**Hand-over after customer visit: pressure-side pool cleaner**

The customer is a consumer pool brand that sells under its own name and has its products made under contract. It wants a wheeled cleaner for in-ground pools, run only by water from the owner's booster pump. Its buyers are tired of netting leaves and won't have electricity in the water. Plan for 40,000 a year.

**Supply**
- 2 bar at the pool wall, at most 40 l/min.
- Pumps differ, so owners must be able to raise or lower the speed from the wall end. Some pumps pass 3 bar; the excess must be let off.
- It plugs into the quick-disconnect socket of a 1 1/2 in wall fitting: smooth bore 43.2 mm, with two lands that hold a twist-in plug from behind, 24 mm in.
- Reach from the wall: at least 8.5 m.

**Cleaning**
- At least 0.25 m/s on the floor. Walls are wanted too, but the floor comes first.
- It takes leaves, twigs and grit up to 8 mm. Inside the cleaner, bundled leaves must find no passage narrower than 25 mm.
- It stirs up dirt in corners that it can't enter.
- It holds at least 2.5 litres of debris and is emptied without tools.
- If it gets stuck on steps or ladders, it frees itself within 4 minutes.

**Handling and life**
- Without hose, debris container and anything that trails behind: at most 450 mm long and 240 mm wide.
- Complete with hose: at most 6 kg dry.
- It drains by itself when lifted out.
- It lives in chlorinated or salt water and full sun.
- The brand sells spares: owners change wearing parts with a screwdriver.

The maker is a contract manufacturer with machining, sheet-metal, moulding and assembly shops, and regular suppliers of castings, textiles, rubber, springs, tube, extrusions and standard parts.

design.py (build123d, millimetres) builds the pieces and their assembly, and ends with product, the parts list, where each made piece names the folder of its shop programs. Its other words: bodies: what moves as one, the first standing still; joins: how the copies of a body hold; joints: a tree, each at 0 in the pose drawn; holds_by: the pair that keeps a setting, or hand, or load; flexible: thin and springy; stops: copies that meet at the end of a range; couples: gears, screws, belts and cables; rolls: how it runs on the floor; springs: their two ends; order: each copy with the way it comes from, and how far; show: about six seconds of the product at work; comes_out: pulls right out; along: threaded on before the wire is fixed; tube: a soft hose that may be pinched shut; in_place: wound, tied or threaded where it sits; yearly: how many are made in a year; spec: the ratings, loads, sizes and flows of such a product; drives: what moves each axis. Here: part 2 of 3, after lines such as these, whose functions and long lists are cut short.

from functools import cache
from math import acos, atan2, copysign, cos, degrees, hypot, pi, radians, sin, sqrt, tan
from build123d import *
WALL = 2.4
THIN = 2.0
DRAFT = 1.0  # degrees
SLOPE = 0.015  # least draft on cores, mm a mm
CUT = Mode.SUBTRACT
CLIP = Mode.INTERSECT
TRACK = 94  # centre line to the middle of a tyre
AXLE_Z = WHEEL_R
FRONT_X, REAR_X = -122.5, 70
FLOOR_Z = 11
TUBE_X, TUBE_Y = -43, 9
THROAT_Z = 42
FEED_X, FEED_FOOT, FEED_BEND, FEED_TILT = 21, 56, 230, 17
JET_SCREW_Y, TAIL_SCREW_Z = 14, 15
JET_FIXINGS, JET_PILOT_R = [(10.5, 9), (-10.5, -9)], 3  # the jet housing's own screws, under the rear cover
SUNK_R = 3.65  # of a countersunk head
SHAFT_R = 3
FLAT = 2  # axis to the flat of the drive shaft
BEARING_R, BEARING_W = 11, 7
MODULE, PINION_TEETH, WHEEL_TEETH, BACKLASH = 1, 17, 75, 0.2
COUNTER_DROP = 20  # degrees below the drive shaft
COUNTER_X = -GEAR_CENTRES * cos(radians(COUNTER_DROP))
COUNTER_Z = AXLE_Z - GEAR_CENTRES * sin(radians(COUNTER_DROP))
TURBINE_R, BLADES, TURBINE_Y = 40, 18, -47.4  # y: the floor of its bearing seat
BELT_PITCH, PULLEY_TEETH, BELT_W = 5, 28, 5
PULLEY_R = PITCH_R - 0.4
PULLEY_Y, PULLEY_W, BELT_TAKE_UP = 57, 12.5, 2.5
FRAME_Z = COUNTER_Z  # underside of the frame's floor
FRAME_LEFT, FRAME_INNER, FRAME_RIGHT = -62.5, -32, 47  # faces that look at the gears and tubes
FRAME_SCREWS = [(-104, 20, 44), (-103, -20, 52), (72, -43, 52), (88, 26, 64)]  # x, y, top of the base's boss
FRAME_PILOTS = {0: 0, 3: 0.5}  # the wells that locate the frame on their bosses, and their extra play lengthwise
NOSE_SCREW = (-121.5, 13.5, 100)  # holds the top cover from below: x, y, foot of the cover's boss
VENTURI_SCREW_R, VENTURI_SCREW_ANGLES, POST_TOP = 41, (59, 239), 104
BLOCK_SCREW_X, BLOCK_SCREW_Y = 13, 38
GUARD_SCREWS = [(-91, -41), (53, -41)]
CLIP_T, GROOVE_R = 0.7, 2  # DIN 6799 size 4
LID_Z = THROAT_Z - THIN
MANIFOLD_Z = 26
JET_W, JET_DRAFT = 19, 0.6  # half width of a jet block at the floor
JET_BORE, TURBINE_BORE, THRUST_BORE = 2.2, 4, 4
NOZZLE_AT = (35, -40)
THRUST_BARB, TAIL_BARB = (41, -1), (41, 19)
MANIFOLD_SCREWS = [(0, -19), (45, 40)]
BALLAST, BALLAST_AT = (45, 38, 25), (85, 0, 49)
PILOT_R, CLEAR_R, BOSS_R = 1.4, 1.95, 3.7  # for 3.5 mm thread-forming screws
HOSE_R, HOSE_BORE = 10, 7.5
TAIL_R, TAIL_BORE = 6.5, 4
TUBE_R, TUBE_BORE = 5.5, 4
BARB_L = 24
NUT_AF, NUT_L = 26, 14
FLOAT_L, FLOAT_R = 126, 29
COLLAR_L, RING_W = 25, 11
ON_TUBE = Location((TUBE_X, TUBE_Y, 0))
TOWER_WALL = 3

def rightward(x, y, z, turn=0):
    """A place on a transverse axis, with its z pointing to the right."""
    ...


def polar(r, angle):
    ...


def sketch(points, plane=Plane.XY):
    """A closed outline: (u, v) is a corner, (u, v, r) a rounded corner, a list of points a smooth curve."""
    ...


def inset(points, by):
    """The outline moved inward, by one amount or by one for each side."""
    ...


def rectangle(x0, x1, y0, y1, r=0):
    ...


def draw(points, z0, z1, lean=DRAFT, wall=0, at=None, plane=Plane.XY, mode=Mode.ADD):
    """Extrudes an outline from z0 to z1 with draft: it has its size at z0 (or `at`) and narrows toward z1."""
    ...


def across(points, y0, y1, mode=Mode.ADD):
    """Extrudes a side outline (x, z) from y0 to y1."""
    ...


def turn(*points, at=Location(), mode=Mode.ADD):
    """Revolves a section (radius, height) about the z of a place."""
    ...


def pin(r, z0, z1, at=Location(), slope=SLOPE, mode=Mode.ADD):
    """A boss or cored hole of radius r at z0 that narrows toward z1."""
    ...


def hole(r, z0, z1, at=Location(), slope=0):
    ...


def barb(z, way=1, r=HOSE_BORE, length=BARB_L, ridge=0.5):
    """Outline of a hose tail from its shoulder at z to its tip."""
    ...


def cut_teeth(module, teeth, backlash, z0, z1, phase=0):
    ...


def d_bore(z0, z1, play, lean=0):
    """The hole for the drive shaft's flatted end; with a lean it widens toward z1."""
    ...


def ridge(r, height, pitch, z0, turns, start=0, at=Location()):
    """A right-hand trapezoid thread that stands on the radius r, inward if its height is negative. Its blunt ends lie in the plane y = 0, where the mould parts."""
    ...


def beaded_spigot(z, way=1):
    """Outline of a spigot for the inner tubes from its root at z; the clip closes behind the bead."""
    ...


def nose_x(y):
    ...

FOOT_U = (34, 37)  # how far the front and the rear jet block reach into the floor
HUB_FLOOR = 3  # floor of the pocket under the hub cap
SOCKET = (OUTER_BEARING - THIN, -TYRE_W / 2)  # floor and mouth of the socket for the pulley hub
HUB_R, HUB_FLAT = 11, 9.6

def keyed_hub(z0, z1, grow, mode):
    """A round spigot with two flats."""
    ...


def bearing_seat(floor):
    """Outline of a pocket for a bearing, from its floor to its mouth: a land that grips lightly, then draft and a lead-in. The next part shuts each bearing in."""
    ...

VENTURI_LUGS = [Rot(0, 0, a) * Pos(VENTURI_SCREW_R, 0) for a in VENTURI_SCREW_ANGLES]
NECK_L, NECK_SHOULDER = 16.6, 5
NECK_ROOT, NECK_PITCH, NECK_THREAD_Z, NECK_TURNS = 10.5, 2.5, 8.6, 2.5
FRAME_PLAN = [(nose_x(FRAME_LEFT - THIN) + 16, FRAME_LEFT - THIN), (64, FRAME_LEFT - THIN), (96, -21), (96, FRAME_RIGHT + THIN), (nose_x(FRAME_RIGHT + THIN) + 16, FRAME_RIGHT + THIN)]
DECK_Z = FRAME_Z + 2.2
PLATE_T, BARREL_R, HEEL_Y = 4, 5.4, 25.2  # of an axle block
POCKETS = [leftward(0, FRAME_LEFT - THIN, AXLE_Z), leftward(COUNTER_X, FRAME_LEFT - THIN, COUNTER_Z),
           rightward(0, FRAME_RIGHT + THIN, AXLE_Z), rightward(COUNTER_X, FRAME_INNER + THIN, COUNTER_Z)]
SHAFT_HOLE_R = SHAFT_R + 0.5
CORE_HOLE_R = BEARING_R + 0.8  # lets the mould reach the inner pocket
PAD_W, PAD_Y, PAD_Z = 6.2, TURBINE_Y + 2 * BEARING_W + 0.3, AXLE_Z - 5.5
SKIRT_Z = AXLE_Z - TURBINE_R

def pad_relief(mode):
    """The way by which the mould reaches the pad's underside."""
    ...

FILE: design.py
def make_frame():
    least = 0.8
    with BuildPart() as frame:
        draw(FRAME_PLAN, FRAME_Z, 106, least)
        draw(FRAME_PLAN, DECK_Z, 107, -least, 2.2, mode=CUT)
        draw(rectangle(nose_x(FRAME_INNER) + 16.5, 87.5, FRAME_INNER - 0.1, FRAME_INNER + THIN + 0.1), FRAME_Z, 106, least)
        across([(-170, 60), (-170, 95), (-20, 104), (20, 104), (110, 94), (110, 60)], -80, 80, CLIP)
        # Openings for the gears, the vacuum tube and the feed pipe
        inner, right = FRAME_INNER + THIN + 0.3, FRAME_RIGHT - 0.4
        for opening in (rectangle(-84, 45, FRAME_LEFT + 0.4, FRAME_INNER - 0.3), [(-84, inner, 18), (-5, inner), (-5, right), (-66, right, 10), (-84, 24, 20)],
                        [(5, inner), (62, inner, 14), (62, 24, 10), (46, 30, 6), (38, right), (5, right)]):
            draw(opening, FRAME_Z, DECK_Z + 0.01, -DRAFT, mode=CUT)
        for x in (-4.2, 4.2):  # ribs of the bridge under the drive shaft
            draw(rectangle(x - 0.7, x + 0.7, FRAME_INNER + 1, FRAME_RIGHT + 1), DECK_Z - 1, DECK_Z + 6, least)
        for y0, y1 in ((FRAME_LEFT - THIN, FRAME_LEFT + 0.2), (FRAME_INNER - 0.1, FRAME_INNER + THIN + 0.1), (FRAME_RIGHT - 0.2, FRAME_RIGHT + THIN)):
            draw(rectangle(COUNTER_X - 32, COUNTER_X + 32, y0, y1), FRAME_Z, FRAME_Z - 15, [least, 58, least, 58])
        draw(rectangle(-TURBINE_R, TURBINE_R, FRAME_INNER - 0.1, FRAME_INNER + THIN + 0.1), FRAME_Z, SKIRT_Z, [least, 40, least, 40])  # screens the turbine's vanes
        pad_relief(CUT)
        draw(rectangle(-PAD_W, PAD_W, PAD_Y, FRAME_INNER + 1), PAD_Z, AXLE_Z + 4, least)
        across([(-SHAFT_HOLE_R, AXLE_Z - SHAFT_HOLE_R, 3.3), (SHAFT_HOLE_R, AXLE_Z - SHAFT_HOLE_R, 3.3), (SHAFT_HOLE_R + 1, 108), (-SHAFT_HOLE_R - 1, 108)], PAD_Y - 1, FRAME_INNER + 3, CUT)
        for pocket in POCKETS:
            pin(BEARING_R + 2.3, -1, BEARING_W, pocket)
            turn((0, -3), (SHAFT_HOLE_R, -3), (SHAFT_HOLE_R, -0.5), (7.5, -0.5), (7.5, 0), *bearing_seat(0), (0, BEARING_W), at=pocket, mode=CUT)
        hole(CORE_HOLE_R, 5, -3, rightward(COUNTER_X, FRAME_RIGHT, COUNTER_Z))
        for x in (FRONT_X, REAR_X):  # slots and posts for the axle blocks
            across([(x - 8.5, 84, 4), (x + 8.5, 84, 4), (x + 9.5, 108), (x - 9.5, 108)], FRAME_RIGHT - 1, FRAME_RIGHT + 3, CUT)
            for way in (-1, 1):
                post = Pos(x + way * BLOCK_SCREW_X, BLOCK_SCREW_Y)
                pin(BOSS_R, AXLE_Z - PLATE_T / 2, DECK_Z - 1, post, -SLOPE)
                hole(PILOT_R, AXLE_Z, DECK_Z - 0.4, post, SLOPE)
            draw(rectangle(x - 6, x + 6, HEEL_Y - 0.9, HEEL_Y + 0.9), AXLE_Z - BARREL_R, DECK_Z - 1, -least)
        for lug, wall in zip(VENTURI_LUGS, (FRAME_RIGHT + 0.8, FRAME_INNER + 1.2)):  # posts that are tied to a wall and cored from both ends
            post = ON_TUBE * lug
            x, y, _ = post.position
            pin(BOSS_R, POST_TOP, FRAME_Z, post, -SLOPE)
            draw(rectangle(x - 3.4, x + 3.4, *sorted((y, wall))), FRAME_Z, POST_TOP, least)
            hole(PILOT_R + 0.08, POST_TOP, POST_TOP - 13, post, SLOPE)
            hole(2.3, FRAME_Z, POST_TOP - 13, post, SLOPE)
        hole(6.9, FRAME_Z, DECK_Z, Pos(*NOSE_SCREW[:2]))
        for x, y in GUARD_SCREWS:
            pin(BOSS_R, GUARD_Z, DECK_Z - 1, Pos(x, y), -SLOPE)
            hole(PILOT_R, GUARD_Z, DECK_Z - 0.4, Pos(x, y), SLOPE)
        for k, (x, y, seat) in enumerate(FRAME_SCREWS):  # wells that reach down to the base's bosses
            pin(6, FRAME_Z + 1, seat - 2.5 * (k in FRAME_PILOTS), Pos(x, y))
            if k in FRAME_PILOTS:
                r, more = BOSS_R + 0.1, FRAME_PILOTS[k]
                draw(rectangle(x - r - more, x + r + more, y - r, y + r, r - 0.2), seat, seat - 2.6, -8, mode=CUT)
            hole(4.1, DECK_Z, seat + THIN, Pos(x, y), SLOPE)
            hole(CLEAR_R, seat + THIN, seat, Pos(x, y))
    return frame.part


GUARD_Z = 86
CHEEK_Z = 104.5  # the cover's side wall stands just over the frame's, and with it screens the vanes


def arches(grow):
    """The room over the turbine and the compound gear, or with a wall the outside of their cover."""
    with BuildPart() as part:
        for x, z, r, y in ((0, AXLE_Z, TURBINE_R + 2 + grow, -33), (COUNTER_X, COUNTER_Z, 41 + grow, -41)):
            with BuildPart():
                across([[(x - r, z + 0.5), (x, z + r), (x + r, z + 0.5)], (x + r + 0.2, z - 10), (x - r - 0.2, z - 10)], -70, 0)
                draw(rectangle(-100, 60, -55, y), GUARD_Z - (not grow), 140, wall=0 if grow else -0.1, at=GUARD_Z, mode=CLIP)
    return part.part


def cheek(grow, z0):
    """The end of the turbine's arch that the side wall closes, or the room in it."""
    r = TURBINE_R + 2 + grow
    with BuildPart() as part:
        across([[(-r, AXLE_Z + 0.5), (0, AXLE_Z + r), (r, AXLE_Z + 0.5)], (r + 0.2, AXLE_Z - 10), (-r - 0.2, AXLE_Z - 10)], -40, -20)
        draw(rectangle(-60, 60, -36, FRAME_INNER - 0.4 + grow), z0, 140, at=CHEEK_Z, mode=CLIP)
    return part.part


def make_turbine_cover():
    with BuildPart() as cover:
        add(arches(1.8))
        add(cheek(1.8, CHEEK_Z))
        for x, y in GUARD_SCREWS:
            draw(rectangle(*sorted((x + (5 if x > 0 else -4.5), x + (-10 if x > 0 else 11))), y - 5, y + 5, 2), GUARD_Z, GUARD_Z + THIN)
            hole(CLEAR_R, GUARD_Z, GUARD_Z + THIN, Pos(x, y))
        add(arches(0), mode=CUT)
        add(cheek(0, CHEEK_Z - 1), mode=CUT)
    return cover.part


SHAFT_ENDS = (-TRACK - 6.5, PULLEY_Y + 14.5)
SHAFT_FLATS = [(SHAFT_ENDS[0], TURBINE_Y), (PULLEY_Y - 0.8, SHAFT_ENDS[1])]
SHAFT_CLIPS = (-TRACK - HUB_FLOOR - 0.1 - CLIP_T, PULLEY_Y + 11.1)
GROOVE_W, CHAMFER = 0.9, 1.2  # the chamfer runs past the flats, and leads them into their bores


def shaft(z0, z1, grooves):
    turn((0, z0), (SHAFT_R - CHAMFER, z0), (SHAFT_R, z0 + CHAMFER), (SHAFT_R, z1 - CHAMFER), (SHAFT_R - CHAMFER, z1), (0, z1))
    for z in grooves:
        turn((GROOVE_R, z), (SHAFT_R + 1, z), (SHAFT_R + 1, z + GROOVE_W), (GROOVE_R, z + GROOVE_W), mode=CUT)


SHAFT_GROOVES = [z - 0.1 for z in SHAFT_CLIPS]


def make_drive_shaft():
    with BuildPart() as part:
        shaft(*SHAFT_ENDS, SHAFT_GROOVES)
        for z0, z1 in SHAFT_FLATS:
            with Locations((FLAT + 1, 0, (z0 + z1) / 2)):
                Box(2, 8, z1 - z0, mode=CUT)
    return part.part


STUB_ENDS = (26, TRACK + 6.5)
STUB_CLIP = TRACK + HUB_FLOOR + 0.1
STUB_GROOVES = [STUB_CLIP - 0.1, STUB_ENDS[0] + 2]  # the second anchors it in the axle block, at the end that carries no bending


def make_stub_axle():
    with BuildPart() as part:
        shaft(*STUB_ENDS, STUB_GROOVES)
    return part.part


INNER_BEARING = -32.3  # from the middle of the tyre


def make_axle_block():
    nose = TRACK + INNER_BEARING - 0.4
    with BuildPart() as block:
        for way in (-1, 1):
            draw([(-19.5, 44, 2), (-19.5, 34.5, 3), (-7, 23.5, 2), (7, 23.5, 2), (19.5, 34.5, 3), (19.5, 44, 2)], 0, way * PLATE_T / 2)
        turn((0, 23.5), (BARREL_R - 0.2, 23.5), (BARREL_R, 27), (BARREL_R, nose - 3), (5, nose), (0, nose), at=rightward(0, 0, 0))
        draw(rectangle(-3.6, 3.6, HEEL_Y - 1.6, HEEL_Y + 1.6), 0, -BARREL_R)  # heel, which stands on a rib of the frame
        with BuildSketch(Plane.XY):
            with Locations((-BLOCK_SCREW_X, BLOCK_SCREW_Y), (BLOCK_SCREW_X, BLOCK_SCREW_Y)):
                SlotOverall(2 * (CLEAR_R + BELT_TAKE_UP), 2 * CLEAR_R)  # for the belt's tension
        extrude(amount=PLATE_T, both=True, mode=CUT)
        add(rightward(0, 0, 0) * make_stub_axle(), mode=CUT)
    return block.part


def curved_vanes(count, r0, r1, sweep, thick, z0, z1):
    """Vanes that curl backward from r0 to r1."""
    spine = Edge.make_three_point_arc(polar(r0, 0), polar((r0 + r1) / 2, sweep * 0.25), polar(r1, sweep))
    side = lambda way: [tuple(spine @ t + (spine % t).rotate(Axis.Z, 90) * (way * thick / 2))[:2] for t in (0, 0.5, 1)]
    with BuildPart(mode=Mode.PRIVATE) as vane:
        extrude(sketch([side(-1), side(1)[::-1]], Plane.XY.offset(z0)), z1 - z0, dir=(0, 0, 1), taper=DRAFT)
    add([vane.part.rotate(Axis.Z, 360 * k / count) for k in range(count)])


GEAR_HUB_R = 5.1  # the output gear's hub runs on inside the turbine's pinion, to bear on 14 mm of the flat
GEAR_STEP = -55.9  # y where that hub begins


def make_turbine():
    seat, floor, disc_top = 2 * BEARING_W, -1.6, THIN
    lands = [(BEARING_R - grip, z + s) for grip, z in ((0.05, 0), (0.01, BEARING_W - 1)) for s in (0, 2.7)]
    with BuildPart() as turbine:  # it runs on two ball bearings, each gripped by a land
        turn((0, floor), (BEARING_R + 2.2, floor), (BEARING_R + 2.3, 0), (TURBINE_R, 0), (TURBINE_R, disc_top), (27.1, disc_top), (26.85, seat - 0.8), (25.4, seat - 0.8), (25.15, disc_top),
             (BEARING_R + THIN + 0.15, disc_top), (BEARING_R + THIN - 0.15, seat - 0.3), (0, seat - 0.3))
        curved_vanes(BLADES, 26.2, TURBINE_R - 0.7, 11, 1.5, disc_top - 0.5, seat - 1)
        cut_teeth(MODULE, PINION_TEETH, BACKLASH, GEAR_STEP + 0.5 - TURBINE_Y, floor)
        turn((0, -9), (GEAR_HUB_R + 0.42, -9), (GEAR_HUB_R + 0.5, -0.4), (6.3, -0.4), (6.3, 0), *lands, (BEARING_R + 0.06, seat - 1), (BEARING_R + 0.45, seat - 0.3), (0, seat - 0.3), mode=CUT)
    return turbine.part


def spur_wheel(z0, z1, phase):
    """A large gear: a toothed rim on a web at its lower face."""
    cut_teeth(MODULE, WHEEL_TEETH, BACKLASH, z0, z1, phase)
    hole(34, z1, z0 + THIN, slope=0.03)


MESH_ANGLE = 180 - COUNTER_DROP  # from the drive shaft toward the countershaft
SHAFT_TURN = -37
COMPOUND_WEB = -54.9  # y where its pinion ends and its wheel begins


def make_compound_gear():
    with BuildPart() as gear:
        spur_wheel(COMPOUND_WEB, -50.4, 180 / WHEEL_TEETH)
        cut_teeth(MODULE, PINION_TEETH, BACKLASH, -61.3, COMPOUND_WEB)
        pin(5.3, -53.9, FRAME_INNER - 0.4)
        pin(5, -61, FRAME_LEFT + 1)  # leaves end play for the gate's scar
        turn((0, -63), (SHAFT_R + 0.9, -63), (SHAFT_R - 0.03, -60.8), (SHAFT_R - 0.03, -53), (SHAFT_R + 0.1, -52), (SHAFT_R + 0.3, -32), (0, -32), mode=CUT)
    return gear.part


GEAR_WAIST = -54  # where the pins of its bore meet


def make_output_gear():
    left, right = FRAME_LEFT + 0.4, TURBINE_Y - 0.1
    with BuildPart() as gear:
        spur_wheel(-61, -56.2, MESH_ANGLE + 180 / WHEEL_TEETH - SHAFT_TURN)
        turn((0, left), (5.6, left), (5.7, -60), (5.65, GEAR_STEP), (GEAR_HUB_R, GEAR_STEP), (GEAR_HUB_R - 0.1, right), (0, right))
        for end in (left, right):
            d_bore(GEAR_WAIST, end, 0.02, 0.6)
        d_bore(right - 0.8, right, 0.02, 35)  # lead-in
    return gear.part


def pulley_teeth(z0, z1):
    """Grooves for a belt of 5 mm pitch."""
    step, points = 360 / PULLEY_TEETH, []
    for k in range(PULLEY_TEETH):
        points += [polar(r, step * (k + f)) for r, f in ((PULLEY_R - 1.6, -0.33), (PULLEY_R, -0.2), (PULLEY_R, 0.2), (PULLEY_R - 1.6, 0.33))]
    draw(points, z0, z1, 0.55)


FLANGE_R, PULLEY_IN, DIVIDER_T = 24, 18.2, 1.3
LANE = (PULLEY_W - DIVIDER_T) / 2


def make_drive_pulley():
    middle = PULLEY_W / 2
    with BuildPart() as pulley:
        pulley_teeth(LANE, 0)
        pulley_teeth(LANE + DIVIDER_T, PULLEY_W)
        pin(FLANGE_R, LANE, LANE + DIVIDER_T, slope=0)  # parts the two belts
        hole(PULLEY_IN + 0.05, 0, middle - 1.1, slope=SLOPE)
        hole(PULLEY_IN + 0.05, PULLEY_W, middle + 1.1, slope=SLOPE)
        turn((0, -0.8), (5.2, -0.8), (5.3, middle), (5.2, 11), (0, 11))
        d_bore(-1, 12, 0.05)
        d_bore(0, -0.8, 0.05, 35)  # lead-in
    return pulley.part


def make_wheel_pulley():
    z0 = PULLEY_Y - TRACK
    z1, seat, nose = z0 + PULLEY_W, INNER_BEARING + BEARING_W, z0 - 3
    with BuildPart() as pulley:  # its inner end has a taper and no flange, so that it slides into the belt; the drive pulley's flanges guide that
        pulley_teeth(z1, nose)
        turn((PULLEY_R - 1.5, nose - 0.1), (FLANGE_R, nose - 0.1), (FLANGE_R, nose + 2.2), (PULLEY_R + 0.1, nose + 2.2), mode=CUT)
        pin(FLANGE_R, z1, z1 + 1.4, slope=0)
        hole(PULLEY_IN + 0.05, nose, seat, slope=2 * SLOPE)
        pin(BEARING_R + 2.2, z1, INNER_BEARING)
        pin(HUB_R + 0.2, z1, SOCKET[1])
        keyed_hub(SOCKET[1], SOCKET[0] - 0.2, 0.02, Mode.ADD)
        turn((0, INNER_BEARING), *((r, seat - z) for r, z in bearing_seat(0)[::-1]), (8.2, seat), (7.7, 0), (0, 0), mode=CUT)
    return pulley.part


def make_pulley_flange():
    with BuildPart() as flange:
        turn((16.6, -1.2), (FLANGE_R, -1.2), (FLANGE_R, -0.3), (PULLEY_R, 0), (PULLEY_IN + 0.04, 0), (PULLEY_IN, 2.4), (PULLEY_IN - 0.4, 2.9), (16.7, 2.9))
    return flange.part


def make_belt(span):
    with BuildPart() as belt:
        with BuildSketch():
            with Locations((span / 2, 0)):
                SlotCenterToCenter(abs(span), 2 * (PULLEY_R + 1.1))
                SlotCenterToCenter(abs(span), 2 * PULLEY_R, mode=CUT)
                with GridLocations(BELT_PITCH, 2 * PULLEY_R - 1, int((abs(span) - 20) / BELT_PITCH), 2):  # teeth that lie in the pulleys are left out
                    Rectangle(2, 1.4)
        extrude(amount=BELT_W / 2, both=True)
    return belt.part


# ---------------------------------------------------------------- jets and manifold

JET_U, JET_V = 23.5, 8
SPIGOT_L, SPIGOT_BORE, BEAD_AT = 12, 3, (8.2, 8.8)
ELBOW_Z, ELBOW_L = 49, 8
JET_ELBOW, MANIFOLD_ELBOW = Location((39.5, 12.5, 0), (0, 0, -90)), Location((66, 25, 0), (0, 0, 180))  # on their lids
ON_ELBOW = Location((ELBOW_L, 0, ELBOW_Z), (0, 90, 0))


def jet_block(reach, back, wall):
    """The part of a jet block that stands in the mouth; x runs outward from the throat's axis."""
    top = LID_Z + bool(wall)
    across(inset([(5, FLOOR_Z), (reach - 0.06, FLOOR_Z), (reach, 17), *back, (back[-1][0] + 0.3, 50), (5, 50)], wall), -25, 25)
    draw(rectangle(0, 70, 0.06 - JET_W, JET_W - 0.06), FLOOR_Z, top, -JET_DRAFT, wall, mode=CLIP)
    turn((0, 0), (68.2 + wall * 1.1, 0), (68.2 + wall * 1.1, FLOOR_Z - 0.1), (58.5 + wall, 33), (58.3 + wall, 50), (0, 50), at=Pos(-40, 0), mode=CUT)


@cache
def front_jets(wall):
    with BuildPart() as part:
        jet_block(FOOT_U[0], [(46, 30)], wall)
    return part.part


MANIFOLD_PLAN = [(33, -18, 1), (65, -21, 5), (69, -56, 5), (87, -56, 5), (92, -21, 8), (92, 19, 5), (75, 34, 5), (59.5, 34, 3.5), (59, 18, 1), (33, 18, 1)]  # about the throat


@cache
def manifold(wall):
    with BuildPart() as part:
        jet_block(FOOT_U[1], [(46, MANIFOLD_Z - 0.5)], wall)
        draw(MANIFOLD_PLAN, LID_Z + bool(wall), MANIFOLD_Z - 0.5 + wall, DRAFT, wall, at=LID_Z)
    return part.part


def make_jet_block():
    with BuildPart() as block:
        add(front_jets(0))
        add(front_jets(THIN), mode=CUT)
    return block.part


def make_manifold():
    with BuildPart() as block:
        add(manifold(0))
        add(manifold(THIN), mode=CUT)
        for stay in ((76.5, 0), (71, 17), (73, -17)):  # welded to the lid against the pressure
            pin(1.5, LID_Z, MANIFOLD_Z + 1, Pos(*stay), -SLOPE)
    return block.part


def lid(body):
    """A flat lid that is welded on, with a tongue that locates it."""
    rim = body(0).faces().filter_by(Plane.XY).sort_by(Axis.Z)[-1]
    extrude(rim, THIN, dir=(0, 0, 1))
    outer, inner = (section(body(THIN + step), Plane.XY.offset(LID_Z - 1.4), mode=Mode.PRIVATE).face().outer_wire() for step in (0.05, 1.1))
    extrude(Face(outer, [inner]), 1.4, dir=(0, 0, 1))


def spout(x, y, r, bore, length):
    """A nozzle with a flared entry."""
    top = THROAT_Z + length
    pin(r, THROAT_Z - 1, top, Pos(x, y), 0.016)
    turn((0, LID_Z), (bore + 0.75, LID_Z), (bore + SLOPE * length + 0.2, THROAT_Z - 0.5), (bore, top), (0, top), at=Pos(x, y), mode=CUT)


def elbow(at):
    """An outlet that lies level, so that its tube runs round the throat in easy bends."""
    draw(rectangle(-5, ELBOW_L, -5, 5), LID_Z, ELBOW_Z + 5, plane=Plane(at))
    turn((0, -0.5), (TUBE_BORE + 0.3, -0.5), *beaded_spigot(0)[2:], (0, SPIGOT_L), at=at * ON_ELBOW)
    hole(SPIGOT_BORE, SPIGOT_L, -ELBOW_L, at * ON_ELBOW, 0.01)
    hole(SPIGOT_BORE + 0.3, LID_Z, ELBOW_Z + 3.2, at, SLOPE)


def make_jet_lid():
    with BuildPart() as part:
        lid(front_jets)
        for way in (-1, 1):
            spout(JET_U, way * JET_V, 2.8, JET_BORE / 2, 8)
        elbow(JET_ELBOW)
    return part.part


O_RING_Z = 62


def make_manifold_lid():
    local = lambda x, y: (x - TUBE_X, y - TUBE_Y)
    with BuildPart() as part:
        lid(manifold)
        for x, y in (local(*p) for p in MANIFOLD_SCREWS):
            draw(rectangle(x - 5, x + 5, *sorted((y + (5 if y > 0 else -5), 17.5 if y > 0 else -17.5)), 2), LID_Z, THROAT_Z, 0)
            hole(CLEAR_R, LID_Z, THROAT_Z, Pos(x, y))
        spout(JET_U, 0, 2.8, JET_BORE / 2, 8)
        spout(*local(*NOZZLE_AT), 3.8, TURBINE_BORE / 2, 18)
        for spot in (THRUST_BARB, TAIL_BARB):
            turn((0, THROAT_Z), *beaded_spigot(THROAT_Z), (0, THROAT_Z + SPIGOT_L), at=Pos(*local(*spot)))
            hole(SPIGOT_BORE + 0.2, LID_Z, THROAT_Z + SPIGOT_L, Pos(*local(*spot)), SLOPE)
        elbow(MANIFOLD_ELBOW)
        inlet = Pos(*local(FEED_X, TUBE_Y))
        turn((0, THROAT_Z - 1), (10.8, THROAT_Z - 1), (10.4, FEED_FOOT - 0.5), (8.98, FEED_FOOT - 0.5), (8.82, O_RING_Z), (7.55, O_RING_Z), (7.45, O_RING_Z + 7), (7.1, O_RING_Z + 8), (0, O_RING_Z + 8), at=inlet)
        turn((0, LID_Z), (8.4, LID_Z), (8, FEED_FOOT - 3), (6.3, O_RING_Z - 2), (6.15, O_RING_Z + 8), (0, O_RING_Z + 8), at=inlet, mode=CUT)
    return part.part


def make_ballast():
    with BuildPart() as weight:
        Box(*BALLAST, align=(Align.CENTER, Align.CENTER, Align.MIN))
    return weight.part


# ---------------------------------------------------------------- thrust jet and tail outlet; z points to the rear from the wall's inner face

BALL_R, SEAT_R = 8, 7.2
BALL_Z = -sqrt(BALL_R ** 2 - SEAT_R ** 2)
BALL_SEAL_Z = -7
JET_SPIGOT, TAIL_SPIGOT = -18, -11
JET_CUP = [(11.3, 0), (11.1, -9.5)]


def make_thrust_jet():
    with BuildPart() as jet:
        turn([polar(BALL_R, -59), (BALL_R, 0), polar(BALL_R, 61)], (3.6, 21), (THRUST_BORE / 2, 21), (THRUST_BORE / 2 + 0.15, 8), (4, 3))
    return jet.part


EAR_L, EAR_HOLE = 11, PILOT_R + 0.15


def ears(spots):
    """A flange that joins two screw bosses."""
    with BuildSketch(mode=Mode.PRIVATE) as flange:
        SlotCenterPoint((0, 0), spots[0], 2 * BOSS_R + 2)
    extrude(flange.sketch, THIN, dir=(0, 0, -1), taper=2)
    for spot in spots:
        pin(BOSS_R, 0, -EAR_L, Pos(*spot))
        hole(EAR_HOLE, -EAR_L, 0, Pos(*spot), SLOPE)


def make_jet_housing():
    with BuildPart() as housing:
        turn((0, 0), *JET_CUP, (9, -14), (5.6, JET_SPIGOT), *beaded_spigot(JET_SPIGOT, -1), (0, JET_SPIGOT - SPIGOT_L))
        ears(JET_FIXINGS)
        ears([(0, JET_SCREW_Y), (0, -JET_SCREW_Y)])
        for way in (-1, 1):  # pilots that pass through the wall, and lead the rear cover's screws in
            top = TOWER_WALL - 0.4
            turn((EAR_HOLE - SLOPE * EAR_L, 0), (JET_PILOT_R, 0), (JET_PILOT_R - 0.03, top - 0.4), (JET_PILOT_R - 0.3, top), (CLEAR_R, top), (PILOT_R + 0.03, top - 1), at=Pos(0, way * JET_SCREW_Y))
        turn((0, 0), (9.4, 0), (8.98, -0.8), (8.9, BALL_SEAL_Z - 0.95), (7.4, BALL_SEAL_Z - 0.95), (6.6, -12.8), (SPIGOT_BORE + 0.15, -16.5), (SPIGOT_BORE, JET_SPIGOT - SPIGOT_L), (0, JET_SPIGOT - SPIGOT_L), mode=CUT)
        draw(rectangle(8, 13, -1, 1), 0, -1.2, 5, mode=CUT)  # drains the room round the ball
    return housing.part


THROTTLE_Z, THROTTLE_BOSS, THROTTLE_END, TAIL_SHOULDER, TAIL_BARB_L = 14, 10, -2.3, 22, 16
THROTTLE_R, THROTTLE_PITCH = 3, 1  # M6
ON_THROTTLE = Location((0, 0, THROTTLE_Z), (0, 90, 0))


def tail_way(mode):
    pin(2.8, TAIL_SHOULDER + TAIL_BARB_L, THROTTLE_Z, slope=0.0125, mode=mode)
    pin(2.9, TAIL_SPIGOT - SPIGOT_L, THROTTLE_Z, slope=0.011, mode=mode)


def make_tail_connector():
    with BuildPart() as connector:
        turn((0, TAIL_SPIGOT - SPIGOT_L), *beaded_spigot(TAIL_SPIGOT, -1)[::-1], (4.8, TAIL_SPIGOT), (5, -THIN), (11.4, -THIN), (11.5, 0), (0, 0))
        ears([(TAIL_SCREW_Z, 0), (-TAIL_SCREW_Z, 0)])
        extrude(sketch([(0, 0), (12, -0.2), (12, 1), (-12, 1), (-12, -0.2)], Plane.YZ), 25, both=True, mode=CUT)  # draft on the flange
        turn((0, -1), (5.8, -1), (5.7, TAIL_SHOULDER), *barb(TAIL_SHOULDER, 1, TAIL_BORE, TAIL_BARB_L), (0, TAIL_SHOULDER + TAIL_BARB_L))
        pin(5, THROTTLE_BOSS, 0, ON_THROTTLE, -0.02)
        tail_way(CUT)
        hole(THROTTLE_R, THROTTLE_BOSS, THROTTLE_END, ON_THROTTLE)
        hole(THROTTLE_R - THROTTLE_PITCH / 2, THROTTLE_END, THROTTLE_END - 1.6, ON_THROTTLE)
    return connector.part


def make_wear_collar():
    with BuildPart() as collar:
        turn((TAIL_R - 0.15, 0), (12, 0, 1), [(11.8, 10), (11, 19), (9.3, COLLAR_L)], (TAIL_R + 0.1, COLLAR_L))
    return collar.part


def make_wear_ring():
    w = RING_W / 2
    with BuildPart() as ring:
        turn((TAIL_R + 0.3, -2), (12.4, -2), (12.5, -w), (17.3, -w, 3), (17.5, 0), (17.3, w, 3), (12.5, w), (12.4, 2), (TAIL_R + 0.3, 2))
    return ring.part


DIFFUSER_HEAD, DIFFUSER_L, DIFFUSER_BARB, DIFFUSER_MOUTH = 22, 78, 14, 12
SCRUBBER_L, SCRUBBER_R, SCRUBBER_BORE = 58, 21, 9.5


def diffuser_bore(mode):
    """It has twelve flats, on which the slides for the outlets close, and a round mouth."""
    draw([polar(8.5, 30 * k) for k in range(12)], DIFFUSER_L - DIFFUSER_MOUTH, THIN, 0.8, mode=mode)
    pin(8.8, DIFFUSER_L, DIFFUSER_L - DIFFUSER_MOUTH, mode=mode)


def make_diffuser():
    with BuildPart() as part:
        turn((2.75, -DIFFUSER_BARB), (TAIL_BORE - 0.3, -DIFFUSER_BARB), (TAIL_BORE + 0.3, 3 - DIFFUSER_BARB), (TAIL_BORE + 0.1, 4 - DIFFUSER_BARB), (TAIL_BORE + 0.25, 0), (11.8, 0), (12.2, -22), (13.6, -22), (14, -1), (14, DIFFUSER_HEAD - 3), (10.3, DIFFUSER_HEAD + 2), (10.1, DIFFUSER_L),
             (2.95, DIFFUSER_L), (2.95, THIN))
        diffuser_bore(CUT)
        for a in (0, 90, 180, 270):  # slots that leave four prongs
            side = Plane.XZ.rotated((0, 0, a))
            extrude(sketch([(-3.2, -23), (3.2, -23), (2.8, -1, 2.5), (-2.8, -1, 2.5)], side.offset(8)), 10, dir=side.z_dir, mode=CUT)
        for z, tall in ((3, 2), (7.5, 2), (12, 2), (16.5, 2), (27, 9), (46, 2), (51, 2), (56, 2), (61, 2)):  # outlets on both sides
            for way in (-1, 1):
                draw(rectangle(-15, 15, z, z + tall), 1.7 if z < DIFFUSER_HEAD else 2.5, 16, -1.5, plane=Plane.XZ if way > 0 else Plane.XZ.rotated((0, 0, 180)), mode=CUT)
    return part.part


def make_scrubber():
    with BuildPart() as foam:
        Cylinder(SCRUBBER_R, SCRUBBER_L, align=(Align.CENTER, Align.CENTER, Align.MIN))
        hole(SCRUBBER_BORE, 0, SCRUBBER_L)
    return foam.part


# ---------------------------------------------------------------- hose fittings; z points along the hose, away from the cleaner

NECK_R, WAY_R = 8.4, 6.1  # neck of a hose tail and its bore at the tip


def make_hose_nut():
    with BuildPart() as nut:  # z points from the hose's end along the hose
        turn((0, 0), (13.65, 0), (13.58, 4), (0, 4))
        draw([(*polar(NUT_AF / 2 / cos(pi / 8) - 0.5, 22.5 + 45 * k), 2) for k in range(8)], 4, NUT_L, 0.6)
        turn((0, 0), (HOSE_R + 0.6, 0), (HOSE_R + 0.04, 1.5), (HOSE_R - 0.24, NUT_L), (0, NUT_L), mode=CUT)
        ridge(HOSE_R, -0.52, 3.5, 3, 2.5)  # it screws along the hose's skin, and wedges the wall on the barbs
    return nut.part

def make_float_half():
    half = FLOAT_L / 2
    outside = [(FLOAT_R, 0), (28.2, 20), (25.4, 42), (20.5, 58), (18, half)]
    with BuildPart() as shell:
        turn(outside, (HOSE_R + 0.9, half), (HOSE_R + 0.5, half - 1), (HOSE_R - 0.3, 0), (HOSE_R + 1.2, 0), (HOSE_R + 2.1, half - THIN),
             [(16.8, half - THIN), *((r - 1.8, z - 0.4 * (z > 0)) for r, z in outside[-2::-1])])
    return shell.part


SWIVEL_END = 29  # middle of a swivel to the shoulder of either hose tail
# Inside: the pressure's thrust runs on loose balls in two grooves. The stem's nose has no seal to drag on it, and weeps 1.5 l/min through its play.
POCKET_R, POCKET_Z = 11.85, (-6.4, 7)
RACE_BALLS, RACE_BALL_R, RACE_PITCH_R, RACE_Z, RACE_DEPTH = 20, 1.5, 10.2, 4.2, 0.35
STEM_FLANGE = (0.5, RACE_Z - RACE_BALL_R + RACE_DEPTH)
NOSE_R, NOSE_PLAY, NOSE_Z, NOSE_DRAFT = 8, 0.08, -10.2, 0.011
STEM_GATE, VALVE_CAP_GATE, PIN_PLATE_GATE = 11.4, 42.4, -33


def journal(z, play=0):
    return NOSE_R + play + NOSE_DRAFT * z, z


def swivel_pocket(floor):
    """Outline of a housing's inside from its rim: the room for the balls, then the sleeve in which the stem's nose runs."""
    top = STEM_FLANGE[0] - 0.25
    return [(POCKET_R + 0.15, POCKET_Z[1]), (POCKET_R - 0.04, floor), (NOSE_R + 1.7, floor), (NOSE_R + 1.55, top), (NOSE_R + 0.45, top), journal(top - 0.5, NOSE_PLAY), journal(NOSE_Z - 0.4, NOSE_PLAY)]


def race_groove(way):
    with Locations((0, 0, RACE_Z + way * 0.1)):
        Torus(RACE_PITCH_R, RACE_BALL_R + 0.12, mode=CUT)


def make_swivel_housing():
    with BuildPart() as housing:
        turn((WAY_R, -SWIVEL_END - BARB_L), *barb(-SWIVEL_END, -1)[::-1], (NECK_R, -SWIVEL_END), (NECK_R + 0.3, -13.5), (10.4, -8.4), (13.3, -8.4, 1), (13.6, POCKET_Z[1]),
             *swivel_pocket(POCKET_Z[0]), (WAY_R + 0.52, NOSE_Z - 0.4))
    return housing.part


def gate_flat(x, z0, z1):
    """Sinks the gate's scar below a flange's rim."""
    draw(rectangle(*sorted((x, x + copysign(2, x))), -10, 10), z0, z1, 0, mode=CUT)


def make_swivel_stem():
    low, high = STEM_FLANGE
    with BuildPart() as stem:
        turn((WAY_R, SWIVEL_END + BARB_L), *barb(SWIVEL_END)[::-1], (NECK_R - 0.05, SWIVEL_END), (NECK_R + 0.22, high), (POCKET_R - 0.2, high), (POCKET_R - 0.2, low),
             journal(low), journal(NOSE_Z + 0.4), (NOSE_R - 0.35, NOSE_Z), (WAY_R + 0.8, NOSE_Z))
        race_groove(1)
        gate_flat(STEM_GATE, low, high)
    return stem.part


def make_swivel_cap():
    race, top = RACE_Z + RACE_BALL_R - RACE_DEPTH, POCKET_Z[1]
    with BuildPart() as cap:
        turn((NECK_R + 0.35, race), (POCKET_R - 0.2, race), (POCKET_R + 0.1, race + 0.5), (POCKET_R + 0.14, top), (13.6, top), (13.4, top + THIN, 0.8), (NECK_R + 0.43, top + THIN))
        race_groove(-1)
    return cap.part


def make_ball():
    with BuildPart() as ball:
        Sphere(RACE_BALL_R)
    return ball.part


INLET_SWIVEL_Z = 29  # above the bend of the feed pipe
INLET_FLOOR, INLET_MOUTH = NECK_L + 0.4 - INLET_SWIVEL_Z, NECK_SHOULDER - INLET_SWIVEL_Z
INLET_GLAND = 2.4


def make_inlet_housing():
    """A swivel housing that screws down on the feed pipe's shoulder. The O-ring in its mouth seals it, and drags ten times as much as the swivel, so it stays tight."""
    root, gland, top = NECK_ROOT + 0.56, NECK_ROOT + 1.2, POCKET_Z[1]
    with BuildPart() as housing:
        turn((gland + 0.4, INLET_MOUTH), (13.4, INLET_MOUTH), (14, top - 3), (13.6, top), *swivel_pocket(INLET_FLOOR + 3)[:-1], journal(INLET_FLOOR, NOSE_PLAY), (root, INLET_FLOOR),
             (root + 0.2, INLET_MOUTH + INLET_GLAND), (gland, INLET_MOUTH + INLET_GLAND), (gland + 0.03, INLET_MOUTH + 0.5))
        ridge(root + 0.17, -0.58, NECK_PITCH, NECK_THREAD_Z - INLET_SWIVEL_Z, NECK_TURNS, 180)
    return housing.part


# Back-up valve
VALVE_ENDS = (-102, 75)
VALVE_R, VALVE_THREAD, COLLAR_R, VALVE_FLANGE = 44, 12, 47.5, 3
VALVE_PITCH, VALVE_THREAD_Z, VALVE_LAND = 4, -9.4, -11
PEAR = [(42.8, -12), (40.3, -25), (33, -43), (26, -60), (21, -77), (14, -87)]
BELL = [(40.6, 3), (38.6, 13), (31.5, 25), (21, 37), (16, 50), (13.5, 60)]
PORT_X, PORT_R, PORT_Z = 27, 4.5, -26
MAIN_PORT, MAIN_PORT_ANGLES = (14.2, 21.2), (236, 304)  # radii, degrees
LAND_W, LAND_Z, REST_ANGLES = 1, PORT_Z + 0.4, (115, 155)  # the diverter slides on a raised land round each port, and on a rest opposite them
TIMER_MODULE, TIMER_PINION, TIMER_WHEEL, TIMER_STEP, TIMER_GEARS = 0.5, 13, 52, 3.6, 5
TIMER_RECESS = 1.4  # between the wheel's hub and rim
TIMER_CENTRES = TIMER_MODULE * (TIMER_PINION + TIMER_WHEEL) / 2
TIMER_Z, TIMER_PINION_L, CAGE_TOP, PIN_R = PORT_Z + 6, 4, 13.6, 1
TIMER_SEAT_R, CAGE_FOOT_R, CAGE_FLANGE = 37.15, 35.5, (PORT_Z + 2.6, PORT_Z + 4.4)  # an O-ring between port plate and flange seals the timer in the case
TIMER_R = TIMER_SEAT_R - 0.25
PIN_PLATE_R, PIN_PLATE_Z = 33.6, (PORT_Z + 2.6, PORT_Z + 4.6)
PIN_PLATE_WINDOWS = [(-41, 41), (49, 157), (203, 311)]  # degrees; the first lies over the side jet's port, the last over the main port
IMPELLER_VANES = 9
JET_NECK_R, JET_SHOULDER, BACK_JET_R, BACK_JET_END = 6, PORT_Z - 5.5, 3.75, -77  # the side jet's tube plugs into the port plate through a second O-ring


def make_valve_case():
    def pear(wall):
        curve = inset([PEAR, (0, -88), (0, -12)], [wall] * len(PEAR) + [0, 0])[0]
        turn((0, -12), [(curve[0][0], -12), *curve[1:]], (0, curve[-1][1]))

    def fairing(wall):
        draw([(0, -17), (PORT_X + 2, -8.7), [(PORT_X + 2.1, -8.68), (PORT_X + 9, 0), (PORT_X + 2.1, 8.68)], (PORT_X + 2, 8.7), (0, 17)], -30, BACK_JET_END + wall, 1.5, wall)

    ledge = PORT_Z - THIN  # on which the port plate lies
    with BuildPart() as case:
        pear(0)
        fairing(0)
        turn((0, -VALVE_THREAD), (VALVE_R, -VALVE_THREAD), (VALVE_R, VALVE_LAND), (VALVE_R - 1, VALVE_LAND), (VALVE_R - 1, 0), (0, 0))
        turn((0, VALVE_ENDS[0] - BARB_L), *barb(VALVE_ENDS[0], -1)[::-1], (NECK_R, VALVE_ENDS[0]), (NECK_R + 0.2, -86), (0, -86))
        with BuildPart(mode=CUT):
            pear(WALL)
            fairing(WALL)
            turn((0, 0), (41.8, 0), (41.45, -0.7), (41.38, -3.6), (40.65, -3.6), (40.4, -12), (0, -12))
            turn((0, -17), (42, -17), (42, ledge - 4.6), (0, ledge - 4.6), mode=CUT)
            turn((0, -16), (39.9, -16), (TIMER_SEAT_R + 0.6, -20.4), (TIMER_SEAT_R + 0.03, -21.6), (TIMER_SEAT_R - 0.03, ledge), (35.7, ledge), (35.6, ledge - 4.6), (0, ledge - 4.6))
        # The side jet, which points at the cleaner and narrows to a nozzle
        turn((0, ledge - 0.3), (JET_NECK_R - 0.3, ledge - 0.3), (JET_NECK_R, ledge - 0.9), (JET_NECK_R + 0.02, JET_SHOULDER), (JET_NECK_R + 0.75, JET_SHOULDER), (JET_NECK_R + 1.15, BACK_JET_END + 2),
             (0, BACK_JET_END + 2), at=Pos(PORT_X, 0))
        turn((0, ledge), (PORT_R + 0.2, ledge), (PORT_R - 0.2, BACK_JET_END + 9), (BACK_JET_R, BACK_JET_END + 2), (PORT_R + 0.5, BACK_JET_END + 2), (PORT_R + 0.6, BACK_JET_END - 1), (0, BACK_JET_END - 1),
             at=Pos(PORT_X, 0), mode=CUT)
        hole(WAY_R + 0.65, -82, VALVE_ENDS[0] - BARB_L, slope=SLOPE)
        ridge(VALVE_R - 1, 1, VALVE_PITCH, VALVE_THREAD_Z, 2)
    return case.part


def make_valve_cap():
    inside = inset([BELL, (0, 61), (0, 3)], [WALL] * len(BELL) + [0, 0])[0]
    with BuildPart() as cap:
        turn((37.8, -6), (39.3, -6), (39.8, -5), (39.85, 0), (VALVE_R - 1, 0), (VALVE_R - 1, VALVE_FLANGE), BELL, (NECK_R + 0.2, 62), (NECK_R, VALVE_ENDS[1]), *barb(VALVE_ENDS[1]), (WAY_R, VALVE_ENDS[1] + BARB_L), (WAY_R + 0.4, 59.6),
             [*inside[:1:-1], (36.1, 12.4), (37.6, 3)])
        gate_flat(VALVE_CAP_GATE, 0, VALVE_FLANGE)
        with BuildPart(mode=Mode.PRIVATE) as rib:  # six of them hold the gear cage down
            draw(rectangle(27, 38, -0.6, 0.6), CAGE_TOP + 0.3, 32, -DRAFT)
            turn((0, 0), (38.5, 3), (37.2, 12.6), (30.5, 24), (20, 36), (0, 36), mode=CLIP)
        add([rib.part.rotate(Axis.Z, 60 * k) for k in range(6)])
    return cap.part


def make_valve_collar():
    with BuildPart() as collar:
        turn((VALVE_R + 0.35, 0.6 - VALVE_THREAD), (VALVE_R + 0.8, -VALVE_THREAD), (COLLAR_R, -VALVE_THREAD), (COLLAR_R - 0.1, -8), (46.3, -7.5), (46, 5.4, 1.5), (41, 5.4), (41, VALVE_FLANGE),
             (VALVE_R + 0.03, VALVE_FLANGE))
        with BuildPart(mode=Mode.PRIVATE) as rib:
            draw(rectangle(45, COLLAR_R - 0.2, -2.8, 2.8), -8.5, 3.5, [3, 2, 3, 0])
        add([rib.part.rotate(Axis.Z, 15 * k) for k in range(24)])
        ridge(VALVE_R + 0.3, -1, VALVE_PITCH, VALVE_THREAD_Z + 0.1, 2, 180)
    return collar.part


def sector(r0, r1, a0, a1):
    arc = lambda r, *angles: [polar(r, a) for a in angles]
    return [arc(r1, a0, (a0 + a1) / 2, a1), arc(r0, a1, (a0 + a1) / 2, a0)]


def window(points, z0, z1, lean=0):
    extrude(sketch(points, Plane.XY.offset(z0)), z1 - z0, dir=(0, 0, 1), taper=-lean, mode=CUT)


def make_port_plate():
    """The water reaches under the diverter up to the lands, so that it presses it down over the ports only."""
    under, deep = PORT_Z - THIN, PORT_Z - 14
    (inner, outer), (first, last) = MAIN_PORT, MAIN_PORT_ANGLES
    margin = degrees(2 * LAND_W / (inner + outer))
    with BuildPart() as plate:
        turn((0, deep), (2.1, deep), (2.3, under), (TIMER_R - 0.3, under), (TIMER_R, under + 0.5), (TIMER_R, PORT_Z), (0, PORT_Z))
        with BuildPart():  # ribs that keep it flat while the main port is shut
            for a in (45, 90, 135, 180, 225, 315):
                draw(rectangle(0, 35.5, -0.8, 0.8), under, deep, 0.6, plane=Plane.XY.rotated((0, 0, a)))
            turn((0, PORT_Z), (35, PORT_Z), (34.8, under - 2), (24, deep), (0, deep), mode=CLIP)
        mouth = JET_SHOULDER - 0.7
        turn((JET_NECK_R + 1.2, under), (JET_NECK_R + 2.4, under), (JET_NECK_R + 2.35, mouth), (JET_NECK_R + 1.55, mouth), (JET_NECK_R + 1.22, mouth + 0.6), at=Pos(PORT_X, 0))
        pin(PORT_R + LAND_W, PORT_Z, LAND_Z, Pos(PORT_X, 0), 0)
        for land in (sector(inner - LAND_W, outer + LAND_W, first - margin, last + margin), sector(inner - LAND_W, inner, *REST_ANGLES)):
            extrude(sketch(land, Plane.XY.offset(PORT_Z)), LAND_Z - PORT_Z, dir=(0, 0, 1))
        hole(PORT_R, under, LAND_Z, Pos(PORT_X, 0))
        window(sector(inner, outer, first, last), under, LAND_Z)
        turn((0, PORT_Z), (PIN_R + 0.4, PORT_Z), (PIN_R + 0.05, PORT_Z - 0.4), (PIN_R + 0.02, PORT_Z - 6), (0, PORT_Z - 6), mode=CUT)
    return plate.part


def make_gear_cage():
    under, (low, high) = CAGE_TOP - THIN, CAGE_FLANGE
    with BuildPart() as cage:
        turn((0, CAGE_TOP), (33.9, CAGE_TOP, 1), (34.4, high), (TIMER_R, high), (TIMER_R, low), (CAGE_FOOT_R + 0.02, low), (CAGE_FOOT_R, PORT_Z), (PIN_PLATE_R + 0.3, PORT_Z),
             (PIN_PLATE_R + 0.03, PIN_PLATE_Z[0]), (PIN_PLATE_R + 0.01, PIN_PLATE_Z[1]), (32.4, PIN_PLATE_Z[1]), (31.9, under), (0, under))
        for x, end in ((0, under - 0.6), (-TIMER_CENTRES, TIMER_Z + 4 * TIMER_STEP + 7.2)):
            pin(2.6, under, end, Pos(x, 0))
            hole(PIN_R - 0.02, end, CAGE_TOP, Pos(x, 0))
        for a in (0, 120, 240):
            window(sector(3.4, 11, a - 45, a + 45), under, CAGE_TOP)
    return cage.part


def make_pin_plate():
    """It holds the side pin's tip beside the last mesh; the diverter's gear stands up through it, and its spokes lie clear of both ports."""
    low, high = PIN_PLATE_Z
    with BuildPart() as plate:
        turn((14.6, low), (PIN_PLATE_R, low), (PIN_PLATE_R, high - 0.3), (PIN_PLATE_R - 0.3, high), (14.6, high))
        for angles in PIN_PLATE_WINDOWS:
            window(sector(17, PORT_X + PORT_R, *angles), low, high)
        gate_flat(PIN_PLATE_GATE, low, high)
        top = TIMER_Z - 0.2
        turn((PIN_R + 0.02, low), (2.2, low), (2.2, top), (PIN_R + 0.35, top), (PIN_R + 0.02, top - 0.4), at=Pos(-TIMER_CENTRES, 0))
        hole(PIN_R + 0.02, low, high, Pos(-TIMER_CENTRES, 0))
    return plate.part


def make_timer_gear():
    with BuildPart() as gear:
        cut_teeth(TIMER_MODULE, TIMER_PINION, 0.14, 0, TIMER_PINION_L)
        cut_teeth(TIMER_MODULE, TIMER_WHEEL, 0.14, TIMER_PINION_L, 7, 180 / TIMER_WHEEL)
        turn((2.6, 7), (10.6, 7), (10.5, 7 - TIMER_RECESS), (2.7, 7 - TIMER_RECESS), mode=CUT)
        hole(PIN_R + 0.1, 0, 7)
    return gear.part


def make_impeller():
    with BuildPart() as impeller:
        cut_teeth(TIMER_MODULE, TIMER_PINION, 0.14, 0, TIMER_PINION_L)
        turn((0, TIMER_PINION_L), (13, TIMER_PINION_L), (13, 5.5), (2.7, 5.5), (2.6, 12.7), (0, 12.7))
        curved_vanes(IMPELLER_VANES, 4.5, 12.3, 40, 1.4, 5, 12)
        hole(PIN_R + 0.1, 0, 13)
    return impeller.part


def make_diverter():
    """For a sixth of each turn it shuts the main port and opens the jet: 30 s in 3 min."""
    top = TIMER_Z + TIMER_STEP - LAND_Z - 0.2
    with BuildPart() as disc:
        pin(33, 0, 1.8, slope=0)
        cut_teeth(TIMER_MODULE, TIMER_WHEEL, 0.14, 1.8, top, 180 / TIMER_WHEEL)
        turn((2.6, top), (10.6, top), (10.45, 2.2), (2.75, 2.2), mode=CUT)
        for angles in ((148, 226), (232, 308), (314, 392)):
            window(sector(*MAIN_PORT, *angles), 0, 2, 3)
        window(sector(22.6, 31, 144, 216), 0, 2, 3)
        hole(PIN_R + 0.1, 0, top)
    return disc.part


# In-line strainer
STRAINER_ENDS = (-96, 56)
STRAINER_R, STRAINER_THREAD, STRAINER_PITCH, STRAINER_THREAD_Z = 24, 12, 3, 1.8
STRAINER_RIM = STRAINER_THREAD + 1.1
STRAINER_LEDGE, SCREEN_SEAT = STRAINER_RIM + 1.6, STRAINER_RIM - 1.4  # the O-ring lies between rim and ledge


def make_strainer_bowl():
    outside = [(24.3, -52), (22.5, -66), (16, -80), (9.5, -90)]
    with BuildPart() as bowl:
        turn((WAY_R, STRAINER_ENDS[0] - BARB_L), *barb(STRAINER_ENDS[0], -1)[::-1], (NECK_R, STRAINER_ENDS[0]), (NECK_R + 0.1, -92), outside[::-1], (25.3, 0), (STRAINER_R - 1, 0),
             (STRAINER_R - 1, STRAINER_RIM), (21.45, STRAINER_RIM), (21.4, SCREEN_SEAT), (20.8, SCREEN_SEAT),
             [(20, -52), (18.4, -66), (13, -79), (WAY_R + 0.55, -89)])
        ridge(STRAINER_R - 1, 1, STRAINER_PITCH, STRAINER_THREAD_Z, 3)
    return bowl.part


def make_strainer_cap():
    with BuildPart() as cap:
        turn((STRAINER_R + 0.32, 0.4), (STRAINER_R + 0.6, 0), (26.3, 0), (25.9, 18), [(25.5, 22), (21.7, 35), (NECK_R + 0.3, 44)], (NECK_R, STRAINER_ENDS[1]), *barb(STRAINER_ENDS[1]), (WAY_R, STRAINER_ENDS[1] + BARB_L),
             [(WAY_R + 0.4, 42), (18.2, 33.6), (21.05, 24)], (21.2, STRAINER_LEDGE), (STRAINER_R - 0.8, STRAINER_LEDGE), (STRAINER_R - 0.76, STRAINER_THREAD + 0.6),
             (STRAINER_R + 0.06, STRAINER_THREAD + 0.1))
        with BuildPart(mode=Mode.PRIVATE) as rib:
            draw(rectangle(25, 27.1, -0.9, 0.9), 0, 22, [DRAFT, 4.4, DRAFT, 0])
        add([rib.part.rotate(Axis.Z, 45 * k) for k in range(8)])
        ridge(STRAINER_R + 0.28, -1, STRAINER_PITCH, STRAINER_THREAD_Z + 0.1, 2.5, 180)
    return cap.part


# Wall connector with its relief valve
WALL_END, BODY_R, BODY_L, BODY_BORE, RELIEF_Z = -22, 25.5, 52, (23, 22.3), 24
BAYONET_ENDS = (BODY_L - 0.4, BODY_L + 36)
RESTRICTOR_BORE = 12
ON_RELIEF = Location((0, 0, RELIEF_Z), (0, 90, 0))
RELIEF_SEAT, RELIEF_TOP, RELIEF_LIFT = 25, 34, 3
RELIEF_R, RELIEF_BORE, RELIEF_ROOM, RELIEF_PITCH, RELIEF_THREAD_Z = 13.4, 11.8, 7, 2.5, 0.95
RELIEF_NECK = RELIEF_TOP + RELIEF_ROOM - 0.15


def make_connector_tail():
    top = 9
    with BuildPart() as tail:  # its neck runs on inside, and six ribs tie it to the rim
        turn((WAY_R, WALL_END - BARB_L), *barb(WALL_END, -1)[::-1], (NECK_R, WALL_END), (NECK_R + 0.3, -2, 1.5), (21.4, -2), (22.2, -3), (24.6, -3, 1), (24.7, 0), (22.96, 0), (22.85, top - 1), (22.4, top), (20.9, top),
             (20.8, 0.6), (9.1, 0.6), (8.95, top), (8.1, top), (WAY_R + 0.8, top - 3))
        with BuildPart(mode=Mode.PRIVATE) as rib:
            draw(rectangle(8.3, 21.8, -0.9, 0.9), 0, top - 0.5)
        add([rib.part.rotate(Axis.Z, 60 * k) for k in range(6)])
    return tail.part


def make_connector_body():
    with BuildPart() as body:
        turn((0, 0), (BODY_R, 0), (BODY_R - 0.5, BODY_L - 0.6, 2), (21, BODY_L), (21, BODY_L + 5.8), (23, BODY_L + 6.1), (23, BODY_L + 8), (0, BODY_L + 8))
        for a in (0, 90, 180, 270):
            with BuildPart(mode=Mode.PRIVATE) as rib:
                draw(rectangle(20, 22.8, -0.8, 0.8), BODY_L - 0.5, BODY_L + 6.5, 0)
            add(rib.part.rotate(Axis.Z, a))
        pin(16.2, 10, RELIEF_TOP, ON_RELIEF)
        pin(RELIEF_R, RELIEF_TOP, RELIEF_NECK, ON_RELIEF, 0)
        turn((0, 0), (BODY_BORE[0], 0), (BODY_BORE[1], BODY_L - WALL), (13.5, BODY_L - WALL), (13.5, BAYONET_ENDS[0]), (18.6, BAYONET_ENDS[0]), (18.73, BODY_L + 8), (0, BODY_L + 8), mode=CUT)
        turn((0, 15), (5.8, 15), (6, RELIEF_SEAT), (RELIEF_BORE - 0.2, RELIEF_SEAT), (RELIEF_BORE, RELIEF_NECK), (0, RELIEF_NECK), at=ON_RELIEF, mode=CUT)
        ridge(RELIEF_R, 0.68, RELIEF_PITCH, RELIEF_TOP + RELIEF_THREAD_Z, 2, at=ON_RELIEF)
    return body.part


def make_restrictor():
    with BuildPart() as washer:  # the flow holds it on its ledge; it is hooked out through the plug to raise the wheel speed
        turn((RESTRICTOR_BORE / 2, 0), (16.02, 0), (16.04, 1.4), (RESTRICTOR_BORE / 2 + 0.2, 1.4))
    return washer.part


PLUG_Z, PLUG_R, PLUG_ROOT = BODY_L + 8, 21.5, 19.15


def make_bayonet():
    """It fits the quick-disconnect socket of a 1 1/2 in NPT wall fitting, which stays in the pool: the O-ring is squeezed 18% in its bore of 43.2, and the two lugs turn in behind its lands."""
    z, root = PLUG_Z, PLUG_ROOT
    ribs = [p for low, high in ((4.2, 6.6), (10.5, 13.5), (18, 21)) for p in ((root, z + low), (PLUG_R, z + low + 0.15), (PLUG_R, z + high - 0.3), (root, z + high))]
    with BuildPart() as plug:
        turn((16, BAYONET_ENDS[0]), (18.2, BAYONET_ENDS[0]), (18.58, BODY_L + 0.6), (18.68, z), (root, z), *ribs, (root, BAYONET_ENDS[1]), (16.6, BAYONET_ENDS[1]))
        with BuildPart():  # the lugs are rounded like the ribs, as they go through that bore first
            for way in (-1, 1):
                draw(rectangle(-6, 6, z + 24, z + 27.8), way * 17.2, way * (PLUG_R + 1), 3, plane=Plane.XZ)
            pin(PLUG_R, z, BAYONET_ENDS[1], slope=0, mode=CLIP)
    return plug.part


def make_relief_cap():
    with BuildPart() as cap:  # backed off, it spills water and slows the wheels
        draw([(*polar(17.2, 22.5 + 45 * k), 2) for k in range(8)], 0, RELIEF_ROOM + THIN, DRAFT)
        hole(RELIEF_R + 0.81, 0, RELIEF_ROOM, slope=0.01)
        turn((3.1, RELIEF_ROOM - 1.5), (SPRING_SEAT_R - 0.1, RELIEF_ROOM - 1.5), (SPRING_SEAT_R, RELIEF_ROOM), (2.3, RELIEF_ROOM))  # centres the spring, and leads the poppet's stem in
        for a in (0, 120, 240):
            window(sector(7, 10.4, a - 42, a + 42), RELIEF_ROOM, RELIEF_ROOM + THIN)
        hole(1.6, RELIEF_ROOM, RELIEF_ROOM + THIN)
        ridge(RELIEF_R + 0.82, -0.72, RELIEF_PITCH, RELIEF_THREAD_Z + 0.08, 1.5, 180)
    return cap.part


SPRING_R, SPRING_WIRE, SPRING_L = 5.2, 1.2, RELIEF_TOP + RELIEF_ROOM - RELIEF_SEAT - THIN
SPRING_SEAT_R = SPRING_R - SPRING_WIRE - 0.1


def make_relief_spring():
    with BuildPart() as spring:
        turn(*rectangle(SPRING_R - SPRING_WIRE, SPRING_R, 0, SPRING_L))
    return spring.part


def make_relief_poppet():
    with BuildPart() as poppet:
        stop = THIN + SPRING_L - RELIEF_LIFT
        turn((0, 0), (7.5, 0), (7.5, THIN), (SPRING_SEAT_R, THIN), (SPRING_SEAT_R - 0.3, THIN + 1.2), (2.1, THIN + 1.2), (2, stop), (1.45, stop), (1.4, stop + 4), (0.7, stop + 5), (0, stop + 5))
        with BuildPart():  # four fins centre it in the port
            for a in (0, 90):
                draw(rectangle(-7, 7, -0.65, 0.65), 0, -6.5, plane=Plane.XY.rotated((0, 0, a)))
            turn((0, 0), (5.8, 0), (5.7, -5), (4.4, -6.5), (0, -6.5), mode=CLIP)
    return poppet.part


# ---------------------------------------------------------------- bought parts

def make_tapping_screw(length):
    with BuildPart() as screw:
        turn((0, -length), (0.35, -length), (1.75, 2.8 - length), (1.75, 0), (3.3, 0), (3.3, 1.7), (2.25, 2.9), (0, 2.9))
        with BuildSketch(Plane.XY.offset(1.4)):
            Rectangle(3.6, 0.9)
            Rectangle(0.9, 3.6)
        extrude(amount=2, mode=CUT)
    return screw.part


SUNK_L = 13


def make_sunk_screw():
    with BuildPart() as screw:
        turn((0, -SUNK_L), (0.35, -SUNK_L), (1.75, 2.8 - SUNK_L), (1.75, 1.75 - SUNK_R), (SUNK_R, 0), (0, 0))
        with BuildSketch(Plane.XY.offset(-1.5)):
            Rectangle(3.6, 0.9)
            Rectangle(0.9, 3.6)
        extrude(amount=2, mode=CUT)
    return screw.part


THROTTLE_L = 16


def make_throttle_screw():
    with BuildPart() as screw:
        turn((0, -THROTTLE_L), (2.4, -THROTTLE_L), (3, 0.6 - THROTTLE_L), (3, 0), (5, 0), (5, 5.4), (4.5, 6), (0, 6))
        with BuildSketch(Plane.XY.offset(2.7)):
            RegularPolygon(2.5, 6, major_radius=False)
        extrude(amount=4, mode=CUT)
    return screw.part


def make_ring(r0, r1, height):
    with BuildPart() as ring:
        turn((r0, 0), (r1, 0), (r1, height), (r0, height))
    return ring.part
